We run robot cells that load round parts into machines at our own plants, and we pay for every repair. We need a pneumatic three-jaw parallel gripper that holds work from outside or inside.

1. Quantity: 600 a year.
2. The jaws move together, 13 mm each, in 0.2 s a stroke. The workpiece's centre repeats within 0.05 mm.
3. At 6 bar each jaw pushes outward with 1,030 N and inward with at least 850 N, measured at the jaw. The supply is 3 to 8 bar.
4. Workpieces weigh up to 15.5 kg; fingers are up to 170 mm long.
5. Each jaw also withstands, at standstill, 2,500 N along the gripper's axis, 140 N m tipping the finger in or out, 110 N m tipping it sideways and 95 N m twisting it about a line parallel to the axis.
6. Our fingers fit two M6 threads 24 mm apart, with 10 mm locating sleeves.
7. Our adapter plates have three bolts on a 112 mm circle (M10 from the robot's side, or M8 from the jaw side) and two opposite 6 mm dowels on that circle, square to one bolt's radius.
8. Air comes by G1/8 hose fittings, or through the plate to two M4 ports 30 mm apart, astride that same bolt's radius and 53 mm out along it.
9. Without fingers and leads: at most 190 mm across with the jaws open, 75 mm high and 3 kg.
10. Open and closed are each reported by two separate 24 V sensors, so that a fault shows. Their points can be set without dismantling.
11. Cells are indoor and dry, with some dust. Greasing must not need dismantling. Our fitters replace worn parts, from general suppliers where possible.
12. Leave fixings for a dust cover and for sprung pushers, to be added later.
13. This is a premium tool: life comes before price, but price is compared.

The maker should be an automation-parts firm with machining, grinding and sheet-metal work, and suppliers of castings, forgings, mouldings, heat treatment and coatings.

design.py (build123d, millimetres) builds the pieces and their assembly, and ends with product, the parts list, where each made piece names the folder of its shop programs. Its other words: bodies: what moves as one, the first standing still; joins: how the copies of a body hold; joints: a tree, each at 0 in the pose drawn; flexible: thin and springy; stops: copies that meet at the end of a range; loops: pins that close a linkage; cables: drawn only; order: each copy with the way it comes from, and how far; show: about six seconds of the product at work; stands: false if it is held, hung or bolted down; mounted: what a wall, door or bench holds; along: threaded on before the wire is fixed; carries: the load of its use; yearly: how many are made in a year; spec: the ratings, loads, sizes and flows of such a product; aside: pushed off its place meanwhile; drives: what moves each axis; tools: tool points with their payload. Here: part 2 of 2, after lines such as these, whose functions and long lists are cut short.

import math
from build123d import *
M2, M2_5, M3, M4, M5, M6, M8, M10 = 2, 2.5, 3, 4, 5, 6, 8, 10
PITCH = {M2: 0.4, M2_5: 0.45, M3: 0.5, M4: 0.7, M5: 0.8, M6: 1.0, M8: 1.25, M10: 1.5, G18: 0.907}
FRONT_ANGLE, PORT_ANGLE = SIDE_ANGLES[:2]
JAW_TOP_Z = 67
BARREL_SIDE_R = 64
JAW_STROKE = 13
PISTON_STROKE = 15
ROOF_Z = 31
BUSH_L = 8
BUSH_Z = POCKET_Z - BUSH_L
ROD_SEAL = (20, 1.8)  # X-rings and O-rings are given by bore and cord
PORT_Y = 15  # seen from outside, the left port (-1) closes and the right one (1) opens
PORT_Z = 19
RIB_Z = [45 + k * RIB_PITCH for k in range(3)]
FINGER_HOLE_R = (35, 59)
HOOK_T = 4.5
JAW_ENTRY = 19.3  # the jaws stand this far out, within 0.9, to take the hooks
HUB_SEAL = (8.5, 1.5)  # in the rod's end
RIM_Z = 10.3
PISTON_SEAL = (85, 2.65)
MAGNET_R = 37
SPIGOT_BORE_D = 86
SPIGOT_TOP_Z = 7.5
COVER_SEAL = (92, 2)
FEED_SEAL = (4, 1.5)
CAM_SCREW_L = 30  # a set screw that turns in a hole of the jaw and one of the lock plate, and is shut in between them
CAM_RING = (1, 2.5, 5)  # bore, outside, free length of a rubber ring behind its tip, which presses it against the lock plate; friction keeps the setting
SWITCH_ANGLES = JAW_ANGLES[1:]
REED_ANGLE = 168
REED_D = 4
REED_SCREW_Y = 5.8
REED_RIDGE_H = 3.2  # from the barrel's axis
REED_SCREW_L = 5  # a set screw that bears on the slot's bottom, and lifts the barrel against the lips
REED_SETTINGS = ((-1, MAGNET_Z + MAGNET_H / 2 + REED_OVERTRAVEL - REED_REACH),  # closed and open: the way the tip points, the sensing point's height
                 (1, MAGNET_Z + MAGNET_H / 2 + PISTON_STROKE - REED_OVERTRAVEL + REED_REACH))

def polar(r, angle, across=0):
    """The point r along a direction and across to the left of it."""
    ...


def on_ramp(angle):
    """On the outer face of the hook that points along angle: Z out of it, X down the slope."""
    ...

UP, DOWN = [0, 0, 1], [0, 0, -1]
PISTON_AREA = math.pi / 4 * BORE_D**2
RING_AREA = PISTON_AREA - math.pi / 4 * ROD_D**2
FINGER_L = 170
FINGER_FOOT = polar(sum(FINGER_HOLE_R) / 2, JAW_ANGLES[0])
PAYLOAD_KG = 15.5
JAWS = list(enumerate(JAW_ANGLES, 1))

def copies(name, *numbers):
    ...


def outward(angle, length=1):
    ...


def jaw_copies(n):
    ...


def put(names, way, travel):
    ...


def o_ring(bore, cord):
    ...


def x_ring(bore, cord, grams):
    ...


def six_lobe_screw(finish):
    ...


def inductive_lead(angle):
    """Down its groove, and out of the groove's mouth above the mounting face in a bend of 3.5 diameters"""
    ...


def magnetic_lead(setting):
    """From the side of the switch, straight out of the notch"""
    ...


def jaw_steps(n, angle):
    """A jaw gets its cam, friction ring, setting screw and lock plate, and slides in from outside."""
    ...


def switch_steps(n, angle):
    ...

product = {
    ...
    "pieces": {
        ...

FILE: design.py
        "Guide ring": {"bought": "split piston guide ring 90 x 87 x 4, acetal", "material": "acetal (POM)", "finish": "white plastic", "grams": 2.3, "flexible": True},
        "Piston seal": x_ring(*PISTON_SEAL, 1.9),
        "Rod seal": x_ring(*ROD_SEAL, 0.2),
        "Hub seal": o_ring(*HUB_SEAL),
        "Cover seal": o_ring(*COVER_SEAL),
        "Feed seal": o_ring(*FEED_SEAL),
        "Friction ring": {"bought": "rubber tube {} x {}, NBR 70 Shore A, cut to {}".format(*CAM_RING), "material": "rubber NBR", "finish": "black rubber", "grams": 0.03},
        "Feed plug": {"bought": "ISO4026 M4x4", "finish": "stainless steel"},
        "Purge plug": {"bought": "ISO4026 M5x5", "finish": "stainless steel"},
        "Cover screw": {"bought": "ISO10642 M5x16", "finish": "blackened steel"},
        "Top screw": six_lobe_screw("blackened steel"),
        "Plate screw": six_lobe_screw("zinc steel"),
        "Cam screw": {"bought": f"long hexagon socket set screw, flat point, A2, M3 x {CAM_SCREW_L}", "material": "stainless steel", "finish": "stainless steel", "grams": 1.3,
                      "threads": [{"male": True, "d": M3, "pitch": PITCH[M3], "from": [0, 0, 0], "to": [0, 0, -CAM_SCREW_L]}]},
        "Lock screw": {"bought": "ISO4762 M2.5x6", "finish": "stainless steel"},
        "Spring washer": {"bought": "spring lock washer M4, DIN 7980, square section, 4.1 x 7 x 1.2", "material": "spring steel", "finish": "zinc steel", "grams": 0.19},
        "Bracket screw": {"bought": "ISO4762 M4x12", "finish": "stainless steel"},
        "Switch screw": {"bought": f"ISO4026 M2x{REED_SCREW_L}", "finish": "stainless steel"},
        "Inductive switch": {"bought": "inductive proximity sensor, plain barrel 8 x 20, flush, range 1.5 mm, PNP, 24 V 100 mA, 3 m three-core lead with moulded M8 plug",
                             "material": "stainless steel", "finish": "stainless steel", "grams": 5},
        "Magnetic switch": {"bought": "magnetic cylinder sensor for 4 mm C-slot, solid state, 2.8 mT, PNP, 24 V 50 mA, 3 m three-core side lead with moulded M8 plug",
                            "material": "PBT", "finish": "black plastic", "grams": 0.5,
                            "threads": [{"male": False, "d": M2, "pitch": PITCH[M2], "from": [0, REED_SCREW_Y, REED_RIDGE_H], "to": [0, REED_SCREW_Y, -REED_D / 2]}]},
    },
    "bodies": {
        "frame": ["Housing-1"],
        "piston": ["Piston-1", "Wedge-1", "Piston bolt-1", "Piston pin-1", "Piston seal-1", "Guide ring-1", "Hub seal-1", *copies("Magnet", 1, 2, 3)],
        **{f"jaw {n}": jaw_copies(n) for n, _ in JAWS},
    },
    "joins": [
        ["Name plate-1", "Housing-1", "glue"],
        ["Rod bush-1", "Housing-1", "press"],
        *[[magnet, "Piston-1", "glue"] for magnet in copies("Magnet", 1, 2, 3)],
    ],
    "joints": [
        {"name": "piston", "type": "slide", "on": "frame", "moves": "piston", "at": [0, 0, BUSH_Z + BUSH_L / 2], "axis": UP, "range": [0, PISTON_STROKE]},
        *[{"name": f"jaw {n}", "type": "slide", "on": "frame", "moves": f"jaw {n}", "at": [*polar(FINGER_HOLE_R[0], a), RIB_Z[1]],
           "axis": outward(a), "range": [0, JAW_STROKE]} for n, a in JAWS],
    ],
    "loops": [{"between": [f"jaw {n}", "piston"], "type": "slot", "at": list((on_ramp(a) * Pos(-HOOK_T, 0, -HOOK_T / 2)).position),
               "axis": outward(a + 90), "along": [*polar(-JAW_STROKE, a), PISTON_STROKE]} for n, a in JAWS],
    "stops": [
        {"joint": "piston", "at": 0, "between": ["Piston-1", "Bottom cover-1"]},
        {"joint": "piston", "at": PISTON_STROKE, "between": ["Piston-1", "Housing-1"]},
    ],
    # A stroke takes 0.2 s. The forces are those of closing, on the bore less the rod, at 6 and at 8 bar; opening gives 5 % more
    "drives": [{"joint": "piston", "by": ["Housing-1", "Piston-1"], "rated": round(0.6 * RING_AREA), "peak": round(0.8 * RING_AREA),
                "speed": PISTON_STROKE / 0.2, "brake": False}],
    # The three jaws share the workpiece, on fingers that the user makes; the tool point stands on one of them
    "tools": [{"on": "Jaw-1", "at": [0, 0, JAW_TOP_Z], "payload_kg": PAYLOAD_KG}],
    "carries": [{"on": copies("Jaw", 1, 2, 3), "newtons": round(9.81 * PAYLOAD_KG)}],
    # Air: 3 to 8 bar from a 5/2 valve outside, to the two G1/8 ports.
    # One rail: 24 V DC, 0.4 A, from the robot's tool outputs. It feeds four three-wire sensors, each on an input of the robot:
    # inductive 1 (jaws closed) and 2 (jaws open) by 3 mm leads out of their grooves,
    # magnetic 1 (piston down) and 2 (piston up) by 2.4 mm leads out of their notch. There is no board, brake or stop button.
    # Each lead is moulded into its sensor, and ends after 3 m in a keyed M8 plug for the robot's socket; only its start is drawn
    "cables": [*map(inductive_lead, SWITCH_ANGLES), *map(magnetic_lead, REED_SETTINGS)],
    "order": [
        {"put": ["Housing-1"]},
        put(["Rod bush-1"], UP, 30),
        put(["Rod seal-1"], DOWN, 30),
        *[step for n, a in JAWS for step in jaw_steps(n, a)],
        # The jaws are set out and left free. The rod enters its bush, the hooks' feet drop through the slots' mouths onto the lips, and draw the jaws home
        {**put(["Wedge-1"], UP, 60), "aside": {name: outward(a, JAW_ENTRY) for n, a in JAWS for name in jaw_copies(n)}},
        put(["Hub seal-1"], DOWN, 10),
        {"group": "piston", "steps": [
            {"put": ["Piston-1"]},
            put(["Piston pin-1", *copies("Magnet", 1, 2, 3)], UP, 14),
            put(["Guide ring-1"], DOWN, 10),
            put(["Piston seal-1"], UP, 10)]},
        put(["@piston"], DOWN, 20),
        put(["Piston bolt-1"], DOWN, 24),
        {"group": "cover", "steps": [
            {"put": ["Bottom cover-1"]},
            put(["Cover seal-1", *copies("Feed seal", 1, 2)], UP, 8),
            put(copies("Feed plug", 1, 2), DOWN, 8)]},
        put(["@cover"], DOWN, 10),
        put(copies("Cover screw", *range(1, 7)), DOWN, 20),
        put(["Centre cover-1", *copies("Pusher plate", 1, 2, 3)], UP, 10),
        put([*copies("Top screw", 1, 2, 3), *copies("Plate screw", *range(1, 7))], UP, 12),
        put(["Purge plug-1"], outward(FRONT_ANGLE), 10),
        put(copies("Inductive switch", 1, 2), DOWN, 42),
        *[step for n, a in enumerate(SWITCH_ANGLES, 1) for step in switch_steps(n, a)],
        put(copies("Magnetic switch", 1, 2), DOWN, 40),
        put(copies("Switch screw", 1, 2), outward(REED_ANGLE), 25),
        put(["Name plate-1"], outward(FRONT_ANGLE), 6),
    ],
    "show": [{"move": {"piston": PISTON_STROKE * share}, "seconds": 1} for share in (1, 0.3, 1, 0, 0.7, 0)],
    "stands": False,
    "mounted": ["Housing-1"],  # three bolts and two dowels hold it, with the bottom cover clamped between it and the adapter plate
    "spec": {
        "grams": 2700,
        "size": [None, None, JAW_TOP_Z],
        "volts": 24,
        "mates": [["Housing-1", "G1/8"], ["Housing-1", "M10"], ["Housing-1", "PCD 112"], ["Jaw-1", "M6"]],
        # At 6 bar each jaw opens with 1030 N, from a third of the piston's force
        "work": [{"drive": "piston", "by": "fluid", "out": f"jaw {n}", "travel": JAW_STROKE, "newtons": 1030, "rated": round(0.6 * PISTON_AREA / 3)} for n, _ in JAWS],
        # The highest supply pressure, and a jaw's static limits: 2500 N along the axis, and 140, 110 and 95 N m from the longest finger
        "loads": [{"in": "Housing-1", "bar": 8},
                  {"on": "Jaw-1", "newtons": 2500, "way": UP, "at": [*FINGER_FOOT, JAW_TOP_Z]},
                  {"on": "Jaw-1", "newtons": round(140e3 / FINGER_L), "way": [0, 1, 0], "at": [*FINGER_FOOT, JAW_TOP_Z + FINGER_L]},
                  {"on": "Jaw-1", "newtons": round(110e3 / FINGER_L), "way": [1, 0, 0], "at": [*FINGER_FOOT, JAW_TOP_Z + FINGER_L]},
                  {"on": "Jaw-1", "newtons": round(95e3 / FINGER_L), "way": [1, 0, 0], "at": [0, FINGER_FOOT[1] + FINGER_L, JAW_TOP_Z]}],
        # From each port to its chamber: closing above the piston, opening below it
        "flows": [{"of": "air", "bar": 6, "in": [*polar(BARREL_SIDE_R - 3, PORT_ANGLE, side * PORT_Y), PORT_Z], "out": chamber}
                  for side, chamber in ((-1, [0, MAGNET_R, ROOF_Z]), (1, [0, SPIGOT_BORE_D / 2, (SPIGOT_TOP_Z + RIM_Z) / 2]))],
    },
}
